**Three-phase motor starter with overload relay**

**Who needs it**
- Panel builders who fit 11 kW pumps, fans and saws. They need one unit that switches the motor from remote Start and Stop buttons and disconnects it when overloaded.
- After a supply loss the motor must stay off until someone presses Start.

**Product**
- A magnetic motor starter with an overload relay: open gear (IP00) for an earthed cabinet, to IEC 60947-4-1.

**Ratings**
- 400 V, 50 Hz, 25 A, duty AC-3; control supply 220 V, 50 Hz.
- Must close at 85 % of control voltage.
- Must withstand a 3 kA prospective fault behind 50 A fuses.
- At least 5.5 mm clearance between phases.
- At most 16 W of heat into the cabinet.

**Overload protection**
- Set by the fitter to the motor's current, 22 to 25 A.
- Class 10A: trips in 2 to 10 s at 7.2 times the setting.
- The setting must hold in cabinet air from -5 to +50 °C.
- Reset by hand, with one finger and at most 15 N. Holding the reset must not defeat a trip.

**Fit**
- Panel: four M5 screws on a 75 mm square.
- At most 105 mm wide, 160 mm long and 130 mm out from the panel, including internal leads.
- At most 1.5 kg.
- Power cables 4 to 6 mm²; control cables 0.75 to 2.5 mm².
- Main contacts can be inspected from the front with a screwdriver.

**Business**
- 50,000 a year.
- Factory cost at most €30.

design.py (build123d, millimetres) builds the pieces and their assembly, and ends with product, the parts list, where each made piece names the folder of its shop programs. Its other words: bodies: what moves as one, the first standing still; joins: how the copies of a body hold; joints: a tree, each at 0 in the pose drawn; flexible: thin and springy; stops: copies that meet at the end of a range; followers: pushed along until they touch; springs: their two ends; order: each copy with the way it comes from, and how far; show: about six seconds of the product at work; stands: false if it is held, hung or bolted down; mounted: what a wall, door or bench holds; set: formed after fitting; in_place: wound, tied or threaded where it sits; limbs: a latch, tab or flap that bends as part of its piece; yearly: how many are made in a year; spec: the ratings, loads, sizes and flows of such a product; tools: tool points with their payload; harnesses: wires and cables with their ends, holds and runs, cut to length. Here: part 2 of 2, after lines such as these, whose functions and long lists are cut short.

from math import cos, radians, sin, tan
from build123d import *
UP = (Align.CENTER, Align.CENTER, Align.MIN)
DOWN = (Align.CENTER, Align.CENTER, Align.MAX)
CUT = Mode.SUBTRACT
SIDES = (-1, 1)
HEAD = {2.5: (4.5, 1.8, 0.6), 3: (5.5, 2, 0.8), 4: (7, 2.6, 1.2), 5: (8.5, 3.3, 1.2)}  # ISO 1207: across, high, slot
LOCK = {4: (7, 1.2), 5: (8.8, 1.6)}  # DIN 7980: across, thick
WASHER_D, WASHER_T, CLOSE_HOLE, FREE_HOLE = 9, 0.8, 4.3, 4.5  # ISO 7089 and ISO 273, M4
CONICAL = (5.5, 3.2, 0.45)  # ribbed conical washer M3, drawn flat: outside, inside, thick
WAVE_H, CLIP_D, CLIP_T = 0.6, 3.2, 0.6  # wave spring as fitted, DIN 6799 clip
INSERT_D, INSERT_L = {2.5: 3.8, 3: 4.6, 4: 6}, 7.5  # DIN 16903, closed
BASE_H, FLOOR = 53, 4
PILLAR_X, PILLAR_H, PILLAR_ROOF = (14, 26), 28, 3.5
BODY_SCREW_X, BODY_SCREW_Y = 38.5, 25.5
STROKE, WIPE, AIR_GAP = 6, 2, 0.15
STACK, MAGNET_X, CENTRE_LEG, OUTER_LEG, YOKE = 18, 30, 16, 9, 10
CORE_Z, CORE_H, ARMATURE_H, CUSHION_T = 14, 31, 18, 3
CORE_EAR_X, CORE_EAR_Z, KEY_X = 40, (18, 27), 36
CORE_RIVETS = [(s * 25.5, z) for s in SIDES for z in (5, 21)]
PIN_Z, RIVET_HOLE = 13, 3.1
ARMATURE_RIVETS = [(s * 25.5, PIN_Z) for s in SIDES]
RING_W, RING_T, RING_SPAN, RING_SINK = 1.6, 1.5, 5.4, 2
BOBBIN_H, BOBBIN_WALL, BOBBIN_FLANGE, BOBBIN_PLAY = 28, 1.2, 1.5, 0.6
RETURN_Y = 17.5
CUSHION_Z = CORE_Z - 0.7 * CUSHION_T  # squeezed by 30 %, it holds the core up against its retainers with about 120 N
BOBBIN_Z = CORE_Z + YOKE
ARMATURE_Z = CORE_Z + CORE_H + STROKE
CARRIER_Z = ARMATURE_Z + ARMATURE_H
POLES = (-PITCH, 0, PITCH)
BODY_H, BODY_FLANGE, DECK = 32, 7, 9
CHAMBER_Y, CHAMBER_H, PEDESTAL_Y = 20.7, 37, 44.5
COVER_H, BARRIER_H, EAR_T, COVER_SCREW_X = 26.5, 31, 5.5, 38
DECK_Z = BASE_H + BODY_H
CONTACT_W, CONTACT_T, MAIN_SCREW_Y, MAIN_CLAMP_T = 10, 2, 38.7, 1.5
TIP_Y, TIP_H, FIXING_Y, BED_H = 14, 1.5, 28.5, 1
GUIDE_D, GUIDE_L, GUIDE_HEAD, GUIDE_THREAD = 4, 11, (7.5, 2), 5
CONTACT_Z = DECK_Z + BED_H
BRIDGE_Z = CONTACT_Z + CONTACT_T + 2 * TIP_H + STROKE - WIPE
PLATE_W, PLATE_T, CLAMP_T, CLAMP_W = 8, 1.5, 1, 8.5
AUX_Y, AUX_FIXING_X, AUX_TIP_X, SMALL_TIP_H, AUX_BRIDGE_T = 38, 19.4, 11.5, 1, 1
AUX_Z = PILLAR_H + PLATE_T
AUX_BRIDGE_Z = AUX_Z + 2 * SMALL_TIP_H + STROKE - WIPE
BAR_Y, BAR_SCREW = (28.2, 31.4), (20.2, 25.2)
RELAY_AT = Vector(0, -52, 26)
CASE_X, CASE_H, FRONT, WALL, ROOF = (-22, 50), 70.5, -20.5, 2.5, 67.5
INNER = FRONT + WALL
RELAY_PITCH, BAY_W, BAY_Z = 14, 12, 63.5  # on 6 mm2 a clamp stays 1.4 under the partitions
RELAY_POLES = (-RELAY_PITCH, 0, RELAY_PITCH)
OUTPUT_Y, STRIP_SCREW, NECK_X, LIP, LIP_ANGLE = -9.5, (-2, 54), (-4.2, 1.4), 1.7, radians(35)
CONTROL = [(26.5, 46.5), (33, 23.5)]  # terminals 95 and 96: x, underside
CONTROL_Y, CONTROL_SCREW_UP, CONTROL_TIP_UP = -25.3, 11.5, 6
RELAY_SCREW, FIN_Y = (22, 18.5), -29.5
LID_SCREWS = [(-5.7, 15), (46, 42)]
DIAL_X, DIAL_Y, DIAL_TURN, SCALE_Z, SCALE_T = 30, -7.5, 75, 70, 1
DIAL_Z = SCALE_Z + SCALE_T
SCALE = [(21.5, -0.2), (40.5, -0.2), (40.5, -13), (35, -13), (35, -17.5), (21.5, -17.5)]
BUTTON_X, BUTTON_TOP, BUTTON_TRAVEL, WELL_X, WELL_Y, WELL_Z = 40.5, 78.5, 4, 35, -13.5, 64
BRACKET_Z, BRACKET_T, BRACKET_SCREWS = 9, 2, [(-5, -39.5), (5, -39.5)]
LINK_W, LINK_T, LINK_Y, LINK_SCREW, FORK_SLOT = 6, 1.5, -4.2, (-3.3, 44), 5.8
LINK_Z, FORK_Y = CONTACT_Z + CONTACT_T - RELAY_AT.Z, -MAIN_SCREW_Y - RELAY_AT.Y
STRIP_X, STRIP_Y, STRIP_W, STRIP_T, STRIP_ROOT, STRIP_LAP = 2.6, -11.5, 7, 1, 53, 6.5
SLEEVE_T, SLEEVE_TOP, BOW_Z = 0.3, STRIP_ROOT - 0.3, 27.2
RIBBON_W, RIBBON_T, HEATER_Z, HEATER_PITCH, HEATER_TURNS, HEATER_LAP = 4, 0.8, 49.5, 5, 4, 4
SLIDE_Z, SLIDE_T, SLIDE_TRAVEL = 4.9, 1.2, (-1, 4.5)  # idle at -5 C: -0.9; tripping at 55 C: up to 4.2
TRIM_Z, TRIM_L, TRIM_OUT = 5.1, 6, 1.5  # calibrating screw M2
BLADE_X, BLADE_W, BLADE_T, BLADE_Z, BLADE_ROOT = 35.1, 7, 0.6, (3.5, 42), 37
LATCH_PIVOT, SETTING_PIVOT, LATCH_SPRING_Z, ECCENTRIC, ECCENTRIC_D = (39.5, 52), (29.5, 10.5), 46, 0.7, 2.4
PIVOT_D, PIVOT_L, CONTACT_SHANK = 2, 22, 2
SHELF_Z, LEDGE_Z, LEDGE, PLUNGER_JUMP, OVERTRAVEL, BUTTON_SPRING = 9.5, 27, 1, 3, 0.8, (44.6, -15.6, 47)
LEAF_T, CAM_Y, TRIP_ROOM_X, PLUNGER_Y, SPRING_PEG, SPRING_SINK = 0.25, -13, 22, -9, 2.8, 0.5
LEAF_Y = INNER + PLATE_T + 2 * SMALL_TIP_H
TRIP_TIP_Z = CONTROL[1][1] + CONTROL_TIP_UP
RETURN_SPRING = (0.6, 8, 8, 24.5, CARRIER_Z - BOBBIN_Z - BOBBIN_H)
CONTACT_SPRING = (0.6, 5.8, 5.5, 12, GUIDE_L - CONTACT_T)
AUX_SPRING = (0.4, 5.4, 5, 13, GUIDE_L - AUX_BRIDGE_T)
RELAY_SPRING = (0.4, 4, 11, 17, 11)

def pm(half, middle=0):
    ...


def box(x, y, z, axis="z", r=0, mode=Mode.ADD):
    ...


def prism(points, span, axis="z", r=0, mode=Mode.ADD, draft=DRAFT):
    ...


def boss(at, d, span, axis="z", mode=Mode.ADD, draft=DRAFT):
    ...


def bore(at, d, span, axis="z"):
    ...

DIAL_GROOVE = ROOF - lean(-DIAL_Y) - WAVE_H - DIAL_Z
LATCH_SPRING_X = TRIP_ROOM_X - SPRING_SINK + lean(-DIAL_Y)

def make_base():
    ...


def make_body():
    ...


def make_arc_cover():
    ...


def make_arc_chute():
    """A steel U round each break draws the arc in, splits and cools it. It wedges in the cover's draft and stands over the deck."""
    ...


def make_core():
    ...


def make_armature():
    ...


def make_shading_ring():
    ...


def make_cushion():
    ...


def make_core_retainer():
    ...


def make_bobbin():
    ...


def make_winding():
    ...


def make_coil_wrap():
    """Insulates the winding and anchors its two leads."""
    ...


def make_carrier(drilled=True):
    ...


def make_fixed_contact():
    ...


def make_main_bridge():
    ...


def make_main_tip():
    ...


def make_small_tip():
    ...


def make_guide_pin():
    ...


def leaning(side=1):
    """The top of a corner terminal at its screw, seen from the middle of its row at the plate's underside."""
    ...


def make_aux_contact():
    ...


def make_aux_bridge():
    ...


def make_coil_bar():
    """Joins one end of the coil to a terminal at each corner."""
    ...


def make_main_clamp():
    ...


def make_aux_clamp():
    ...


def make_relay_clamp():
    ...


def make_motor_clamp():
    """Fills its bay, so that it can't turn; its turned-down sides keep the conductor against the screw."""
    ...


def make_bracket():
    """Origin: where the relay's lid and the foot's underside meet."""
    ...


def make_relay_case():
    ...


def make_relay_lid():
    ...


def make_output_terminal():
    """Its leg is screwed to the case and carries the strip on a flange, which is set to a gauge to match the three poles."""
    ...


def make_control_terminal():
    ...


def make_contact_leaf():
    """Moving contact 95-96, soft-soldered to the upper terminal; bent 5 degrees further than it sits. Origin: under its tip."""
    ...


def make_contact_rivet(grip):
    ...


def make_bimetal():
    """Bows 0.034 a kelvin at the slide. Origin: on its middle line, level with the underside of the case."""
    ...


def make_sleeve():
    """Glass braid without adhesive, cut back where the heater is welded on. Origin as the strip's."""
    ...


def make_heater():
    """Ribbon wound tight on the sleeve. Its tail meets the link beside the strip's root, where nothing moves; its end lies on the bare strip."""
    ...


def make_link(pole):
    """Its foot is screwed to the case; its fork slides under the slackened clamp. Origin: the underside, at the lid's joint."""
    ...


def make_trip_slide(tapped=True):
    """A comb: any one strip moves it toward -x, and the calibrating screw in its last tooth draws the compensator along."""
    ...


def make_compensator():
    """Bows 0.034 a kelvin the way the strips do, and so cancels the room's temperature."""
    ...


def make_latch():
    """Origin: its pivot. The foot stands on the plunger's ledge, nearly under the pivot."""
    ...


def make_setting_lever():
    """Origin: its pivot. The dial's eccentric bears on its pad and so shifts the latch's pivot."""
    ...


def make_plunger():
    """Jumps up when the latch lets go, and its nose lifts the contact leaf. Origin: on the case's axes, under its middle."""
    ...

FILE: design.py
def make_reset_button():
    """Its nose holds the contact open while it pushes the plunger home. Origin as the plunger's."""
    front, nose, lug = INNER + 0.25, TRIP_TIP_Z + 1.6, BUTTON_SPRING[2] + RELAY_SPRING[4]
    with BuildPart() as button:
        prism([(front, nose), (CAM_Y - 2, nose), (CAM_Y, nose + 2), (CAM_Y, 43), (-14, 44), (-14, BUTTON_TOP - 1), (front, BUTTON_TOP - 1)], pm(1.5), "x", draft=0)
        box((-5, 1.5), (-18.3, -14), (CASE_H + 0.3, BUTTON_TOP), "y", r=0.6)
        box((-3.5, 0.5), (-18.3, -18), (CASE_H - 3, BUTTON_TOP - 2), "y", r=1.9, mode=CUT)  # arched flute
        box((1.5, 6.2), (front, -14), (lug, WELL_Z - 2.3))  # spring seat and upper stop
        boss((BUTTON_SPRING[0] - BUTTON_X, BUTTON_SPRING[1]), SPRING_PEG, (lug, lug - 5), draft=0)
    return button.part


def make_dial():
    groove = (DIAL_GROOVE + 0.05, DIAL_GROOVE - CLIP_T)
    with BuildPart() as dial:
        boss((0, 0), 8, (0, 3))
        prism([((5.3 - k % 2) * cos(radians(10 * k)), (5.3 - k % 2) * sin(radians(10 * k))) for k in range(36)], (0, 0.9), draft=0)  # toothed rim
        box(pm(4), pm(0.6), (1.6, 3), mode=CUT)
        # shaft, stop lug, eccentric and the clip's groove
        boss((0, 0), 4, (0, DIAL_GROOVE - 2), draft=0)
        box(pm(0.8), (0, -3.5), (0, -2))
        boss((0, -ECCENTRIC), ECCENTRIC_D, (DIAL_GROOVE - 2, -13), draft=0)
        bore((0, 0), 4, groove)
        boss((0, 0), CLIP_D, groove, draft=0)
    return dial.part


def make_scale_plate():
    with BuildPart() as plate:
        with BuildSketch():
            Polygon(*[(x - DIAL_X, y - DIAL_Y) for x, y in SCALE[::-1]], align=None)
            offset(amount=-0.15, kind=Kind.INTERSECTION)
            Circle(3.8, mode=CUT)
        extrude(amount=SCALE_T)
        with PolarLocations(6.3, 7, -90 - DIAL_TURN, 2 * DIAL_TURN, endpoint=True):
            box(pm(0.9), pm(0.2), (SCALE_T - 0.25, SCALE_T), mode=CUT)
    return plate.part


# ---- Springs and standard parts

def make_ring(outside, inside, height):
    with BuildPart() as ring:
        Cylinder(outside / 2, height, align=UP)
        Cylinder(inside / 2, height, align=UP, mode=CUT)
    return ring.part


def make_spring(wire, outside, coils, free, fitted):  # the room that the coils take
    return make_ring(outside, outside - 2 * wire, fitted)


def make_screw(d, length):
    across, high, slot = HEAD[d]
    with BuildPart() as screw:
        Cylinder(across / 2, high, align=UP)
        fillet(screw.edges().group_by(Axis.Z)[-1], 0.3 * high)
        Cylinder(d / 2, length, align=DOWN)
        box(pm(across), pm(slot / 2), (0.55 * high, high), mode=CUT)
    return screw.part


def make_lock_washer(d):
    across, thick = LOCK[d]
    with BuildPart() as washer:
        add(make_ring(across, across - 2 * thick, thick))
        with Locations(Location((across / 2, 0, thick / 2), (30, 0, 0))):
            Box(across / 2, 0.25, 4 * thick, mode=CUT)
    return washer.part


def make_calibrating_screw():
    with BuildPart() as screw:
        Cylinder(1, TRIM_L, align=DOWN)
        chamfer(screw.edges().group_by(Axis.Z)[0], 0.25)
        with BuildSketch():
            RegularPolygon(0.45, 6, major_radius=False)
        extrude(amount=-1.5, mode=CUT)
    return screw.part


def insert_room(d):
    with BuildPart() as room:
        Cylinder(INSERT_D[d] / 2, INSERT_L, align=DOWN)
        with Locations((0, 0, -4.5)):
            add(make_ring(INSERT_D[d], INSERT_D[d] - 0.6, 1.5), mode=CUT)
    return room.part


def make_insert(d):
    with BuildPart() as insert:
        add(insert_room(d))
        bore((0, 0), d, (0, 1 - INSERT_L))
    return insert.part


def make_rivet():
    with BuildPart() as rivet:
        with BuildSketch(Plane.XZ):
            with BuildLine():
                Polyline((2.6, 0), (1.5, 0), (1.5, -STACK), (2.6, -STACK))
                RadiusArc((2.6, -STACK), (0, -STACK - 1.8), 2.8)
                Line((0, -STACK - 1.8), (0, 1.8))
                RadiusArc((0, 1.8), (2.6, 0), 2.8)
            make_face()
        revolve()
    return rivet.part


def make_armature_pin():
    with BuildPart() as pin:
        add(make_ring(3, 1.8, 24))
        box(pm(0.2), (0, 2), (0, 24), mode=CUT)
    return pin.part


def make_pivot_pin():
    with BuildPart() as pin:
        Cylinder(PIVOT_D / 2, PIVOT_L, align=UP)
        chamfer(pin.edges().filter_by(GeomType.CIRCLE), 0.2)
    return pin.part


def make_dial_clip():
    with BuildPart() as clip:
        add(make_ring(7, CLIP_D, CLIP_T))
        box((0, 4), pm(1.35), (0, CLIP_T), mode=CUT)
    return clip.part


# ---- Places

def turned(x, y, z, angle=0):
    return Pos(x, y, z) * Rot(0, 0, angle)


def above(places, height, angle=0):
    return [place * turned(0, 0, height, angle) for place in places]


def in_relay(x, y, z):
    return list(RELAY_AT + (x, y, z))


RELAY = Pos(RELAY_AT)
FLIP, TO_FRONT, TO_BACK = Rot(180, 0, 0), Rot(90, 0, 0), Rot(-90, 0, 0)
FACING = {-1: 180, 1: 0}
MAINS = [(x, s) for s in SIDES for x in POLES]  # load side, then line side
CORNERS = [(sx, sy) for sy in SIDES for sx in SIDES]
BASE_INSERTS = [Pos(sx * BODY_SCREW_X, sy * BODY_SCREW_Y, BASE_H) for sx, sy in CORNERS] + [Pos(x, y, BRACKET_Z) for x, y in BRACKET_SCREWS]
BODY_INSERTS = [Pos(x, s * FIXING_Y, BODY_H + BED_H) for x, s in MAINS] + [Pos(s * COVER_SCREW_X, 0, CHAMBER_H) for s in SIDES]
CARRIER_INSERTS = [Pos(x, 0, BRIDGE_Z - CARRIER_Z) for x in POLES] + [Pos(0, s * AUX_Y, AUX_BRIDGE_Z - CARRIER_Z) for s in SIDES]
CASE_INSERTS = [Pos(x, 0, z) * TO_BACK for x, z in LID_SCREWS]
BAR_INSERTS = [Pos(sx * BAR_SCREW[0], sy * BAR_SCREW[1], BASE_H) for sx, sy in CORNERS]
LINK_INSERTS = [Pos(x + LINK_SCREW[0], LINK_Y, LINK_SCREW[1]) * TO_BACK for x in RELAY_POLES]
CORNER_TERMINALS = [Pos(0, sy * AUX_Y, z) * leaning(sx) * Rot(0, 0, FACING[sy]) for z in (PILLAR_H, BASE_H) for sx, sy in CORNERS]
COMPENSATOR = Pos(BLADE_X - LATCH_PIVOT[0], 0, BLADE_Z[0] - LATCH_PIVOT[1])

if __name__ == "__main__":
    seats = [Pos(0, 0, CARRIER_Z) * place for place in CARRIER_INSERTS]
    latch_at = RELAY * Pos(LATCH_PIVOT[0], DIAL_Y, LATCH_PIVOT[1])
    under_dial = RELAY * Pos(DIAL_X, DIAL_Y, DIAL_Z + DIAL_GROOVE)
    main_clamps = [Pos(x, s * MAIN_SCREW_Y, CONTACT_Z + CONTACT_T + LINK_T * (s < 0)) for x, s in MAINS]
    outputs = [RELAY * Pos(x, OUTPUT_Y, BAY_Z) for x in RELAY_POLES]
    controls = [RELAY * Pos(x, CONTROL_Y, z) for x, z in CONTROL]
    motor_clamps = above(outputs, PLATE_T + LIP * sin(LIP_ANGLE) - CLAMP_T / 2 * (1 - cos(LIP_ANGLE)))
    relay_clamps = above(controls, PLATE_T, 180)
    terminals = above(CORNER_TERMINALS + motor_clamps + relay_clamps, CLAMP_T)
    fixings = ([Pos(x, s * FIXING_Y, CONTACT_Z + CONTACT_T) for x, s in MAINS]
               + [Pos(sx * AUX_FIXING_X, sy * AUX_Y, PILLAR_H - PILLAR_ROOF) * FLIP for sx, sy in CORNERS]
               + above(BASE_INSERTS[4:], BRACKET_T))
    washers = (above(BASE_INSERTS[:4], BODY_FLANGE) + above(BODY_INSERTS[6:], BASE_H + EAR_T)
               + [RELAY * Pos(RELAY_SCREW[0], FRONT, RELAY_SCREW[1]) * TO_FRONT])
    housing_screws = above(washers, WASHER_T + LOCK[4][1], -30)
    on_front = [(x + STRIP_SCREW[0], STRIP_SCREW[1]) for x in RELAY_POLES] + [(x, z + CONTROL_SCREW_UP) for x, z in CONTROL]
    conicals = ([RELAY * Pos(x, FRONT, z) * TO_FRONT for x, z in on_front] + above([RELAY * place for place in CASE_INSERTS], WALL)
                + above(BAR_INSERTS, PLATE_T))
    small_screws = above(conicals, CONICAL[2], 70)

    def copies(piece, places):
        return [place * piece for place in places]

    assembly = Compound(children=[
        Pos(0, 0, 0) * make_base(),  # Base-1
        Pos(0, 0, BASE_H) * make_body(),  # Body-1
        Pos(0, 0, DECK_Z) * make_arc_cover(),  # Arc cover-1
        *copies(make_arc_chute(), [turned(x, 0, DECK_Z, FACING[s]) for x, s in MAINS]),  # Arc chute
        *copies(make_insert(4), BASE_INSERTS + above(BODY_INSERTS, BASE_H)),  # Insert M4
        *copies(make_insert(3), seats + [RELAY * place for place in CASE_INSERTS] + BAR_INSERTS),  # Insert M3
        *copies(make_insert(2.5), [RELAY * place for place in LINK_INSERTS]),  # Link insert
        Pos(0, 0, CUSHION_Z) * make_cushion(),  # Cushion-1
        Pos(0, 0, CORE_Z) * make_core(),  # Core-1
        *copies(make_shading_ring(), [Pos(s * (MAGNET_X - RING_SPAN / 2), 0, CORE_Z + CORE_H - RING_SINK) for s in SIDES]),  # Shading ring
        *copies(make_core_retainer(), [turned(s * KEY_X, 0, CORE_Z + CORE_EAR_Z[1], FACING[s]) for s in SIDES]),  # Core retainer
        Pos(0, 0, BOBBIN_Z) * make_bobbin(),  # Bobbin-1
        Pos(0, 0, BOBBIN_Z + BOBBIN_FLANGE) * make_winding(),  # Winding-1
        Pos(0, 0, BOBBIN_Z + BOBBIN_FLANGE) * make_coil_wrap(),  # Coil wrap-1
        Pos(0, 0, ARMATURE_Z) * make_armature(),  # Armature-1
        *copies(make_rivet(), [Pos(x, -STACK / 2, z0 + z) * TO_FRONT for z0, holes in ((CORE_Z, CORE_RIVETS), (ARMATURE_Z, ARMATURE_RIVETS)) for x, z in holes]),  # Rivet
        Pos(0, 12, ARMATURE_Z + PIN_Z) * TO_FRONT * make_armature_pin(),  # Armature pin-1
        Pos(0, 0, CARRIER_Z) * make_carrier(),  # Carrier-1
        *copies(make_spring(*RETURN_SPRING), [Pos(0, s * RETURN_Y, BOBBIN_Z + BOBBIN_H) for s in SIDES]),  # Return spring
        *copies(make_fixed_contact(), [turned(x, s * TIP_Y, CONTACT_Z, FACING[s]) for x, s in MAINS]),  # Fixed contact
        *copies(make_main_bridge(), seats[:3]),  # Main bridge
        *copies(make_main_tip(), [Pos(x, s * TIP_Y, CONTACT_Z + CONTACT_T) for x, s in MAINS] + [Pos(x, s * TIP_Y, BRIDGE_Z) * FLIP for x, s in MAINS]),  # Main tip
        *copies(make_spring(*CONTACT_SPRING), above(seats[:3], CONTACT_T)),  # Contact spring
        *copies(make_guide_pin(), seats),  # Guide pin
        *copies(make_aux_contact(), [turned(0, sy * AUX_Y, PILLAR_H, FACING[sx]) for sx, sy in CORNERS]),  # Aux contact
        *copies(make_aux_bridge(), seats[3:]),  # Aux bridge
        *copies(make_spring(*AUX_SPRING), above(seats[3:], AUX_BRIDGE_T)),  # Aux spring
        *copies(make_contact_rivet(AUX_BRIDGE_T), [Pos(sx * AUX_TIP_X, sy * AUX_Y, AUX_BRIDGE_Z) * FLIP for sx, sy in CORNERS]),  # Bridge rivet
        *copies(make_small_tip(), [Pos(sx * AUX_TIP_X, sy * AUX_Y, AUX_Z) for sx, sy in CORNERS]),  # Small tip
        RELAY * Pos(CONTROL[1][0], INNER + PLATE_T, TRIP_TIP_Z) * TO_BACK * make_small_tip(),  # Small tip-5
        RELAY * Pos(CONTROL[1][0], LEAF_Y, TRIP_TIP_Z) * TO_FRONT * make_contact_rivet(LEAF_T),  # Contact rivet-1
        *copies(make_coil_bar(), [turned(0, 0, BASE_H, FACING[s]) for s in SIDES]),  # Coil bar
        Pos(0, RELAY_AT.Y + WALL, BRACKET_Z) * make_bracket(),  # Bracket-1
        RELAY * make_relay_case(),  # Relay case-1
        RELAY * make_relay_lid(),  # Relay lid-1
        RELAY * Pos(RELAY_POLES[0], 0, LINK_Z) * make_link(0),  # Left link-1
        RELAY * Pos(RELAY_POLES[1], 0, LINK_Z) * make_link(1),  # Middle link-1
        RELAY * Pos(RELAY_POLES[2], 0, LINK_Z) * make_link(2),  # Right link-1
        *copies(make_heater(), [RELAY * Pos(x + STRIP_X, STRIP_Y, HEATER_Z) for x in RELAY_POLES]),  # Heater
        *copies(make_sleeve(), [RELAY * Pos(x + STRIP_X, STRIP_Y, 0) for x in RELAY_POLES]),  # Sleeve
        *copies(make_bimetal(), [RELAY * Pos(x + STRIP_X, STRIP_Y, 0) for x in RELAY_POLES]),  # Bimetal
        *copies(make_output_terminal(), outputs),  # Output terminal
        *copies(make_control_terminal(), controls),  # Control terminal
        RELAY * Pos(CONTROL[1][0], LEAF_Y, TRIP_TIP_Z) * make_contact_leaf(),  # Contact leaf-1
        RELAY * Pos(0, 0, SLIDE_Z) * make_trip_slide(),  # Trip slide-1
        RELAY * Pos(BLADE_X + BLADE_T / 2 + TRIM_L, DIAL_Y, TRIM_Z) * Rot(0, 90, 0) * make_calibrating_screw(),  # Calibrating screw-1
        latch_at * make_latch(),  # Latch-1
        latch_at * COMPENSATOR * make_compensator(),  # Compensator-1
        RELAY * Pos(SETTING_PIVOT[0], 0, SETTING_PIVOT[1]) * make_setting_lever(),  # Setting lever-1
        RELAY * Pos(SETTING_PIVOT[0], FRONT - 2, SETTING_PIVOT[1]) * TO_BACK * make_pivot_pin(),  # Pivot pin-1
        RELAY * Pos(BUTTON_X, 0, 0) * make_plunger(),  # Plunger-1
        RELAY * Pos(BUTTON_X, 0, 0) * make_reset_button(),  # Reset button-1
        *copies(make_spring(*RELAY_SPRING), [RELAY * place for place in (Pos(LATCH_SPRING_X, DIAL_Y, LATCH_SPRING_Z) * Rot(0, 90, 0), Pos(BUTTON_X, PLUNGER_Y, SHELF_Z), Pos(BUTTON_SPRING))]),  # Relay spring
        RELAY * Pos(DIAL_X, DIAL_Y, SCALE_Z) * make_scale_plate(),  # Scale plate-1
        RELAY * Pos(DIAL_X, DIAL_Y, DIAL_Z) * make_dial(),  # Dial-1
        under_dial * make_ring(WASHER_D, CLOSE_HOLE, WAVE_H),  # Wave washer-1
        under_dial * turned(0, 0, -CLIP_T, -90) * make_dial_clip(),  # Dial clip-1
        *copies(make_main_clamp(), main_clamps),  # Main clamp
        *copies(make_aux_clamp(), CORNER_TERMINALS),  # Aux clamp
        *copies(make_motor_clamp(), motor_clamps),  # Motor clamp
        *copies(make_relay_clamp(), relay_clamps),  # Relay clamp
        *copies(make_lock_washer(5), above(main_clamps, MAIN_CLAMP_T)),  # Main lock washer
        *copies(make_screw(5, 12), above(main_clamps, MAIN_CLAMP_T + LOCK[5][1], -40)),  # Main screw
        *copies(make_lock_washer(4), terminals + fixings + above(washers, WASHER_T)),  # Lock washer
        *copies(make_screw(4, 8), above(terminals + fixings, LOCK[4][1], 60)),  # Screw
        *copies(make_ring(WASHER_D, CLOSE_HOLE, WASHER_T), washers),  # Washer
        *copies(make_screw(4, 14), housing_screws[:4]),  # Body screw
        *copies(make_screw(4, 12), housing_screws[4:6]),  # Cover screw
        housing_screws[6] * make_screw(4, 30),  # Relay screw-1
        *copies(make_ring(*CONICAL), conicals),  # Conical washer
        *copies(make_screw(3, 6), small_screws[:3]),  # Strip screw
        *copies(make_screw(2.5, 6), above([RELAY * place for place in LINK_INSERTS], LINK_T)),  # Link screw
        *copies(make_screw(3, 5), small_screws[3:5]),  # Small screw
        *copies(make_screw(3, 8), small_screws[5:7]),  # Lid screw
        *copies(make_screw(3, 8), small_screws[7:]),  # Bar screw
    ])


# ---- Product

def named(piece, *numbers):
    return [f"{piece}-{n}" for n in numbers]


def put(piece, numbers=(1,), way=(0, 0, 1), travel=40):
    return {"put": [piece] if piece[0] == "@" else named(piece, *numbers), "from": way, "travel": travel}


def group(name, first, *steps):
    return {"group": name, "steps": [{"put": [first]}, *steps]}


def screwed(numbers, way=(0, 0, 1)):
    return put("Lock washer", numbers, way), put("Screw", numbers, way)


def clamped(numbers):
    for n in numbers:
        way = CORNER_TERMINALS[n - 1].z_axis.direction
        yield from (put("Aux clamp", [n], way), *screwed([n], way))


def made(material, finish, *names, **more):
    return {name: {"folder": name.lower().replace(" ", "_"), "material": material, "finish": finish, **more} for name in names}


def thread(d, length, male=True, start=(0, 0, 0), way=(0, 0, -1)):
    return {"male": male, "d": d, "pitch": {2.5: 0.45, 3: 0.5, 4: 0.7, 5: 0.8}[d], "from": start, "to": Vector(start) + Vector(way) * length}


def bought_screw(d, length):
    return {"bought": f"slotted cheese head screw ISO 1207 M{d} x {length}", "material": "steel", "finish": "zinc steel", "threads": [thread(d, length)]}


def bought_insert(d):
    return {"bought": f"knurled mould-in insert DIN 16903 M{d}, closed", "material": "brass", "finish": "brass", "threads": [thread(d, INSERT_L - 1, male=False)]}


def joint(name, kind, on, moves, at, axis, span, **more):
    return {"name": name, "type": kind, "on": on, "moves": moves, "at": at, "axis": axis, "range": span, **more}


def spring(copy, on, at, to, length, way=(0, 0, 1)):
    return {"copy": copy, "from": [on, at], "to": [to, Vector(at) + Vector(way) * length]}


def end(on, by, at, out):
    return {"on": on, "by": by, "at": at, "out": out}


def lead(name, net, wire, start, way, finish, length, **more):
    return {"name": name, "ends": {"a": start, "b": finish}, "runs": [{"via": ["a", length, *way, "b"], "dressed": bool(way)}], "wires": [[net, "a.1", "b.1", wire, 0.1]], **more}


X, Y, Z, BELOW, AHEAD = (1, 0, 0), (0, 1, 0), (0, 0, 1), (0, 0, -1), (0, -1, 0)
LINKS = ["Left link", "Middle link", "Right link"]
STRIPS, BOW_COLD, BOW = ["bimetal 1", "bimetal 2", "bimetal 3"], -2.3, 10.6
BLACK, PALE = "#161514 plastic", "#c9d3e0 plastic"
# Each bridge: its copy, its spring, its tips, a fixed tip that it meets, its seat, its thickness
BRIDGES = ([(f"Main bridge-{k}", f"Contact spring-{k}", named("Main tip", 6 + k, 9 + k), f"Main tip-{k}", (x, 0, BRIDGE_Z), CONTACT_T) for k, x in enumerate(POLES, 1)]
           + [(f"Aux bridge-{k}", f"Aux spring-{k}", named("Bridge rivet", 2 * k - 1, 2 * k), f"Small tip-{2 * k - 1}", (0, s * AUX_Y, AUX_BRIDGE_Z), AUX_BRIDGE_T) for k, s in enumerate(SIDES, 1)])

product = {
    "name": "Magnetic motor starter with overload relay",
    "yearly": 50000,
    "stands": False, "mounted": ["Base-1"],
    "pieces": {
        **made("bakelite", BLACK, "Base", "Body", "Carrier", "Relay case", "Relay lid"),
        **made("melamine", BLACK, "Arc cover"),
        **made("electrical steel M400-50A", "steel", "Core", "Armature"),
        **made("copper", "copper", "Shading ring", "Main bridge"),
        **made("copper", "tin", *LINKS),
        **made("steel DC01", "nickel", "Arc chute"),
        **made("foam", "black rubber", "Cushion"),  # firm silicone sponge
        **made("PA6 V0", PALE, "Core retainer"),
        **made("PA6-GF30 V0", PALE, "Bobbin", "Latch", "Setting lever", "Plunger"),
        **made("copper winding", "copper", "Winding"),
        **made("spring steel", "steel", "Return spring", "Contact spring", "Aux spring", "Relay spring"),
        **made("brass C260", "tin", "Fixed contact", "Aux contact", "Coil bar", "Output terminal", "Control terminal"),
        **made("brass C260", "brass", "Aux bridge"),
        **made("silver contact AgNi", "silver", "Main tip", "Small tip"),
        **made("cold-heading steel C10C", "zinc steel", "Guide pin", threads=[thread(3, GUIDE_THREAD)]),
        **made("steel DC01", "zinc steel", "Main clamp", "Aux clamp", "Motor clamp", "Relay clamp", "Bracket"),
        **made("copper alloy CuNi6", "steel", "Heater"),  # 3 milliohms; 180 A from cold trip in 3.5 s, with the ribbon at about 340 C
        **made("bimetal strip steel", "steel", "Bimetal", "Compensator"),  # DIN 1715 TB1511 (copper interlayer, 0.11 microhm m) and TB20110, under one name
        **made("phosphor bronze", "bronze", "Contact leaf"),
        **made("PBT-GF30 V0", PALE, "Trip slide"),
        **made("PA6-GF30 V0", "#e8505e plastic", "Reset button"),
        **made("PA6-GF30 V0", BLACK, "Dial"),
        **made("PA6 V0", "#efe9da plastic", "Scale plate"),
        "Main screw": bought_screw(5, 12), "Screw": bought_screw(4, 8), "Body screw": bought_screw(4, 14), "Cover screw": bought_screw(4, 12),
        "Relay screw": bought_screw(4, 30), "Small screw": bought_screw(3, 5), "Strip screw": bought_screw(3, 6), "Lid screw": bought_screw(3, 8),
        "Bar screw": bought_screw(3, 8), "Link screw": bought_screw(2.5, 6), "Calibrating screw": {"bought": "ISO4026 M2x6"},
        "Conical washer": {"bought": "ribbed conical lock washer M3, 3.2 x 5.5 x 0.45", "material": "spring steel", "finish": "zinc steel", "grams": 0.05},
        "Sleeve": {"bought": "heat-cleaned braided glass-fibre sleeving 5 x 0.3, 550 C", "material": "glass fibre", "finish": "white fabric", "grams": 0.2},
        "Coil wrap": {"bought": "polyester insulating tape 25 x 0.06, four turns", "material": "polyester film", "finish": "black plastic", "grams": 1},
        **dict.fromkeys(["Contact rivet", "Bridge rivet"], {"bought": "AgNi contact rivet, head 4 x 1, shank 2", "material": "silver", "finish": "silver", "grams": 0.18, "set": True}),
        "Insert M4": bought_insert(4), "Insert M3": bought_insert(3), "Link insert": bought_insert(2.5),
        "Main lock washer": {"bought": "spring lock washer M5, DIN 7980, square section, 5.1 x 8.8 x 1.6", "material": "zinc steel", "finish": "zinc steel", "grams": 0.42},
        "Lock washer": {"bought": "spring lock washer M4, DIN 7980, square section, 4.1 x 7 x 1.2", "material": "zinc steel", "finish": "zinc steel", "grams": 0.19},
        "Armature pin": {"bought": "slotted spring pin ISO 8752 3 x 24, heavy duty, 6.32 kN", "material": "spring steel", "finish": "oiled spring steel", "grams": 0.8, "flexible": True},
        "Washer": {"bought": "ISO7089 M4"}, "Rivet": {"bought": "RIVET 3x18"}, "Dial clip": {"bought": "DIN6799 3.2"},
        "Pivot pin": {"bought": "grooved pin ISO 8745 2 x 22", "material": "steel", "finish": "zinc steel", "grams": 0.5},
        "Wave washer": {"bought": "light wave spring 4.3 x 9, strip 0.08, free height 1, 11 N at 0.6", "material": "spring steel", "finish": "steel", "grams": 0.03},
    },
    "bodies": {
        "frame": ["Base-1"],
        "carrier": ["Carrier-1", "Armature-1", "Armature pin-1", *named("Rivet", 5, 6), *named("Insert M3", *range(1, 6)), *named("Guide pin", *range(1, 6))],
        **{f"bridge {k}": [bridge, *tips] for k, (bridge, _, tips, *_) in enumerate(BRIDGES, 1)},
        "slide": ["Trip slide-1", "Calibrating screw-1"], "dial": ["Dial-1", "Dial clip-1"], "setting lever": ["Setting lever-1", "Pivot pin-1"],
        "latch": ["Latch-1", "Compensator-1"], "plunger": ["Plunger-1"], "button": ["Reset button-1"],
    },
    "joins": [
        *[["Base-1" if n <= 6 else "Body-1", f"Insert M4-{n}", "overmould"] for n in range(1, 15)],
        *[["Carrier-1" if n <= 5 else "Relay case-1" if n <= 7 else "Base-1", f"Insert M3-{n}", "overmould"] for n in range(1, 12)],
        *[["Relay case-1", f"Link insert-{n}", "overmould"] for n in (1, 2, 3)],
        ["Latch-1", "Compensator-1", "overmould"],
        *[[f"Shading ring-{n}", "Core-1", "crimp"] for n in (1, 2)],
        ["Winding-1", "Bobbin-1", "glue"], ["Coil wrap-1", "Winding-1", "glue"],  # varnish, and the tape's adhesive
        ["Calibrating screw-1", "Trip slide-1", "glue"],  # set under test current with the lid on, then sealed with lacquer
        *[[f"Guide pin-{n}", f"Insert M3-{n}", "glue"] for n in range(1, 6)],  # thread-locking adhesive
        ["Armature pin-1", "Armature-1", "press"], ["Pivot pin-1", "Setting lever-1", "press"],
        *[[f"Main tip-{n}", f"Fixed contact-{n}", "solder"] for n in range(1, 7)],
        *[[f"Small tip-{n}", f"Aux contact-{n}", "solder"] for n in range(1, 5)],
        *[[tip, bridge, "solder"] for bridge, _, tips, *_ in BRIDGES[:3] for tip in tips],
        ["Small tip-5", "Control terminal-2", "solder"],
        # spot welds carry the motor current from link to output terminal
        *[[f"Heater-{n}", other, "weld"] for n, link in enumerate(LINKS, 1) for other in (f"{link}-1", f"Bimetal-{n}")],
        *[[f"Bimetal-{n}", f"Output terminal-{n}", "weld"] for n in (1, 2, 3)],
        ["Contact leaf-1", "Control terminal-1", "solder"],  # soft solder, which leaves the spring its temper
    ],
    "joints": [
        joint("pull", "slide", "frame", "carrier", (0, 0, CARRIER_Z), Z, [-STROKE, 0]),
        *[joint(f"wipe {k}", "slide", "carrier", f"bridge {k}", bridge[4], Z, [0, WIPE]) for k, bridge in enumerate(BRIDGES, 1)],
        joint("overload", "slide", "frame", "slide", in_relay(0, STRIP_Y, SLIDE_Z), (-1, 0, 0), SLIDE_TRAVEL),
        joint("dial", "hinge", "frame", "dial", in_relay(DIAL_X, DIAL_Y, SCALE_Z), Z, pm(DIAL_TURN), holds_by=["Wave washer-1", "Dial clip-1"]),
        joint("setting", "hinge", "frame", "setting lever", in_relay(SETTING_PIVOT[0], -4, SETTING_PIVOT[1]), Y, pm(0.9)),
        joint("latch", "hinge", "setting lever", "latch", in_relay(LATCH_PIVOT[0], DIAL_Y, LATCH_PIVOT[1]), Y, [-1.3, 6]),
        joint("trip", "slide", "frame", "plunger", in_relay(BUTTON_X, PLUNGER_Y, LEDGE_Z), Z, [-OVERTRAVEL, PLUNGER_JUMP]),
        joint("reset", "slide", "frame", "button", in_relay(BUTTON_X, -16, WELL_Z), Z, [-BUTTON_TRAVEL, 0]),
    ],
    "limbs": [
        # heat curves each strip evenly from its root, without stress; its tip then moves and leans as if hinged half way down
        *[{"name": f"bimetal {n}", "of": f"Bimetal-{n}", "box": [(-4, -8, 0), (4, 8, BOW_Z)], "at": in_relay(x + STRIP_X, STRIP_Y, BOW_Z), "axis": Y, "range": [BOW_COLD, BOW]}
          for n, x in enumerate(RELAY_POLES, 1)],
        {"name": "leaf", "of": "Contact leaf-1", "box": [(-12, -1, -4), (12, 1, 16)], "at": in_relay(CONTROL[0][0], LEAF_Y + LEAF_T / 2, TRIP_TIP_Z + 16), "axis": X, "range": [0, 7], "with": ["Contact rivet-1"]},
    ],
    "followers": [
        *[{"joint": f"wipe {k}", "between": [tips[0], fixed], "toward": -1} for k, (_, _, tips, fixed, *_) in enumerate(BRIDGES, 1)],
        {"joint": "overload", "between": ["Trip slide-1", *STRIPS], "toward": -1},
        {"joint": "setting", "between": ["Setting lever-1", "Dial-1"], "toward": 1},
        {"joint": "latch", "between": ["Compensator-1", "Calibrating screw-1"], "toward": -1},
        {"joint": "trip", "between": ["Plunger-1", "Latch-1", "Reset button-1"], "toward": 1},
        {"joint": "leaf", "between": ["leaf", "Plunger-1", "Reset button-1"], "toward": -1},
    ],
    "stops": [
        {"joint": "pull", "at": 0, "between": ["Carrier-1", "Body-1"]},
        {"joint": "pull", "at": -STROKE, "between": ["Armature-1", "Core-1"]},
        *[{"joint": "overload", "at": at, "between": ["Trip slide-1", "Relay case-1"]} for at in SLIDE_TRAVEL],
        *[{"joint": "dial", "at": at, "between": ["Dial-1", "Relay case-1"]} for at in pm(DIAL_TURN)],
        {"joint": "trip", "at": -OVERTRAVEL, "between": ["Plunger-1", "Relay case-1"]},
        {"joint": "reset", "at": 0, "between": ["Reset button-1", "Relay case-1"]},
        {"joint": "reset", "at": -BUTTON_TRAVEL, "between": ["Reset button-1", "Plunger-1"]},
    ],
    "springs": [
        *[spring(f"Return spring-{k}", "frame", (0, s * RETURN_Y, BOBBIN_Z + BOBBIN_H), "carrier", RETURN_SPRING[4]) for k, s in enumerate(SIDES, 1)],
        *[spring(copy, f"bridge {k}", Vector(seat) + (0, 0, t), "carrier", GUIDE_L - t) for k, (_, copy, _, _, seat, t) in enumerate(BRIDGES, 1)],
        spring("Relay spring-1", "frame", in_relay(LATCH_SPRING_X, DIAL_Y, LATCH_SPRING_Z), "latch", RELAY_SPRING[4], X),
        spring("Relay spring-2", "frame", in_relay(BUTTON_X, PLUNGER_Y, SHELF_Z), "plunger", RELAY_SPRING[4]),
        spring("Relay spring-3", "frame", in_relay(*BUTTON_SPRING), "button", RELAY_SPRING[4]),
    ],
    "order": [
        {"put": named("Insert M4", *range(1, 7)) + named("Insert M3", *range(8, 12))}, put("Base", way=BELOW),
        put("Bracket", travel=50), *screwed((24, 25)),
        *[step for n in range(1, 5) for step in (group(f"aux contact {n}", f"Aux contact-{n}", put("Small tip", [n])), put(f"@aux contact {n}"))],
        *screwed(range(20, 24), BELOW), *clamped(range(1, 5)),
        put("Cushion", travel=50),
        group("core", "Core-1", put("Rivet", range(1, 5), AHEAD), put("Shading ring", (1, 2))), put("@core", travel=50),
        group("coil", "Bobbin-1", {"put": ["Winding-1"], "in_place": "wound"}, {"put": ["Coil wrap-1"], "in_place": "wound"}), put("@coil"),
        put("Core retainer", (1, 2)), put("Return spring", (1, 2)),
        *[group(f"bridge {k}", bridge, {"put": tips, "from": BELOW, "travel": 10}) for k, (bridge, _, tips, *_) in enumerate(BRIDGES, 1)],
        group("armature", "Armature-1", put("Rivet", (5, 6), AHEAD)),
        {"group": "carrier", "steps": [{"put": named("Insert M3", *range(1, 6))}, put("Carrier", way=BELOW), put("@armature", way=BELOW, travel=60), put("Armature pin", way=Y, travel=50),
                                       put("@bridge 4", travel=70), put("@bridge 5", travel=70), put("Aux spring", (1, 2), travel=70), put("Guide pin", (4, 5), travel=70)]},
        put("@carrier", travel=50),
        put("Coil bar", (1, 2), travel=50), put("Conical washer", range(8, 12)), put("Bar screw", range(1, 5)), *clamped(range(5, 9)),
        {"group": "body", "steps": [{"put": named("Insert M4", *range(7, 15))}, put("Body", way=BELOW)]}, put("@body", travel=50),
        put("Washer", range(1, 5)), put("Lock washer", range(26, 30)), put("Body screw", range(1, 5)),
        *[step for n in range(1, 7) for step in (group(f"contact {n}", f"Fixed contact-{n}", put("Main tip", [n])), put(f"@contact {n}"))],
        *screwed(range(14, 20)), *[put(f"@bridge {n}") for n in (1, 2, 3)], put("Contact spring", (1, 2, 3)), put("Guide pin", (1, 2, 3)),
        group("cover", "Arc cover-1", put("Arc chute", range(1, 7), BELOW)), put("@cover"), put("Washer", (5, 6)), put("Lock washer", (30, 31)), put("Cover screw", (1, 2)),
        *[group(f"element {n}", f"Bimetal-{n}", put("Output terminal", [n]), put("Sleeve", [n], BELOW, 60),
                {"put": [f"Heater-{n}"], "in_place": "wound"}, put(link, way=Y)) for n, link in enumerate(LINKS, 1)],
        group("slide", "Trip slide-1", put("Calibrating screw", way=X)),
        group("terminal 95", "Contact leaf-1", put("Contact rivet", way=AHEAD), put("Control terminal", [1], AHEAD)),
        group("terminal 96", "Control terminal-2", put("Small tip", [5], Y)),
        {"group": "relay", "steps": [
            {"put": named("Insert M3", 6, 7) + named("Link insert", 1, 2, 3)}, put("Relay case", way=AHEAD), put("@slide", way=Y),
            put("@terminal 96", way=Y), *[{"put": [copy], "path": [(0, 0, 9), (0, -30, 0)]} for copy in ("Relay clamp-2", "Lock washer-13", "Screw-13")],
            put("@terminal 95", way=Y), put("Relay clamp"), *screwed([12]), put("Conical washer", (4, 5), AHEAD), put("Small screw", (1, 2), AHEAD),
            group("plunger", "Plunger-1", put("Relay spring", [2], BELOW)), put("@plunger", way=Y),
            group("button", "Reset button-1", put("Relay spring", [3], BELOW)), put("@button", way=Y),
            group("latch", "Compensator-1", put("Latch"), put("Relay spring", way=(-1, 0, 0))), put("@latch", way=Y),
            group("setting lever", "Setting lever-1", put("Pivot pin", way=AHEAD)), put("@setting lever", way=Y),
            put("Wave washer", way=Y), put("Scale plate"), put("Dial"), put("Dial clip", way=Y),
            *[put(f"@element {n}", way=Y) for n in (1, 2, 3)], put("Conical washer", (1, 2, 3), AHEAD), put("Strip screw", (1, 2, 3), AHEAD),
            put("Link screw", (1, 2, 3), Y), put("Motor clamp", (1, 2, 3)), *screwed((9, 10, 11)),
            put("Relay lid", way=Y), put("Conical washer", (6, 7), Y), put("Lid screw", (1, 2), Y)]},
        put("@relay", way=AHEAD), put("Main clamp", range(1, 7)), put("Main lock washer", range(1, 7)), put("Main screw", range(1, 7)),
        put("Washer", [7], AHEAD), put("Lock washer", [32], AHEAD), put("Relay screw", way=AHEAD),
    ],
    "harnesses": [
        *[lead(f"Coil lead {k}", net, "0.25 mm2 black", end("Winding-1", "lead", (s * 14.2, s * 16.2, 34), (s * 0.8, s * 0.3, 0.5)), [],
               end(f"Coil bar-{k}", "ring M3", (s * BAR_SCREW[0], s * BAR_SCREW[1], BASE_H + PLATE_T), (s * 0.6, s * -0.45, -0.6)), 24, after="Coil bar-2") for k, s, net in ((1, -1, "A2"), (2, 1, "A1"))],
        lead("Trip lead", "A2", "0.75 mm2 red", end("Control terminal-2", "screw", (36.5, -83.5, 52), (-0.8, -0.6, 0.2)),
             [(26, -87, 55), (14, -86, 58), (7, -84, 53), (4.5, -82.5, 32), (0, -72, 23), (3, -60, 22), (22, -52, 21), (33, -47.5, 25), (37, -47, 34), (37.5, -47, 43)],
             end("Coil bar-1", "screw", (CORNER_TERMINALS[5] * Pos(-CLAMP_W / 2, 3)).position, (0.6, -0.7, -0.4)), 140),
        lead("Holding lead", "A1", "0.75 mm2 red", end("Aux contact-3", "screw", (CORNER_TERMINALS[2] * Pos(-CLAMP_W / 2, 3)).position, Y),
             [(-30.5, 51, 26.5), (-22, 54, 30), (0, 54, 38), (22, 54, 46), (30.5, 51, 49.5)],
             end("Coil bar-2", "screw", (CORNER_TERMINALS[7] * Pos(CLAMP_W / 2, 3)).position, Y), 88),
    ],
    "show": [
        {"move": {"dial": DIAL_TURN}, "seconds": 1},
        {"move": {"pull": -STROKE}, "seconds": 0.6},
        {"move": dict.fromkeys(STRIPS, BOW), "seconds": 1.6},
        {"move": {"pull": 0}, "seconds": 0.4},
        {"move": {"reset": -BUTTON_TRAVEL}, "seconds": 0.6},
        {"move": dict.fromkeys(STRIPS, 0), "seconds": 0.8},
        {"move": {"reset": 0}, "seconds": 0.4},
        {"move": {"pull": -STROKE}, "seconds": 0.6},
    ],
    # open gear for an earthed cabinet, behind 50 A fuses; trip class 10A; the control circuit has 220 V and stands 4 kV
    "spec": {"volts": 400, "amps": 25, "hz": 50, "ka": 3, "bil_kv": 6, "watts_lost": 14, "cooling": "AN", "ip": 0, "grams": 1141,
             "hot": dict.fromkeys(named("Heater", 1, 2, 3), 100),  # at 25 A in a room of 20 C
             "swap": {"pull": AHEAD, "grip": "Relay case-1", "live": False, "tools": True},
             "mates": [["Base-1", "holes 75"], ["Fixed contact-4", "M5"], ["Output terminal-1", "M4"]]},
}
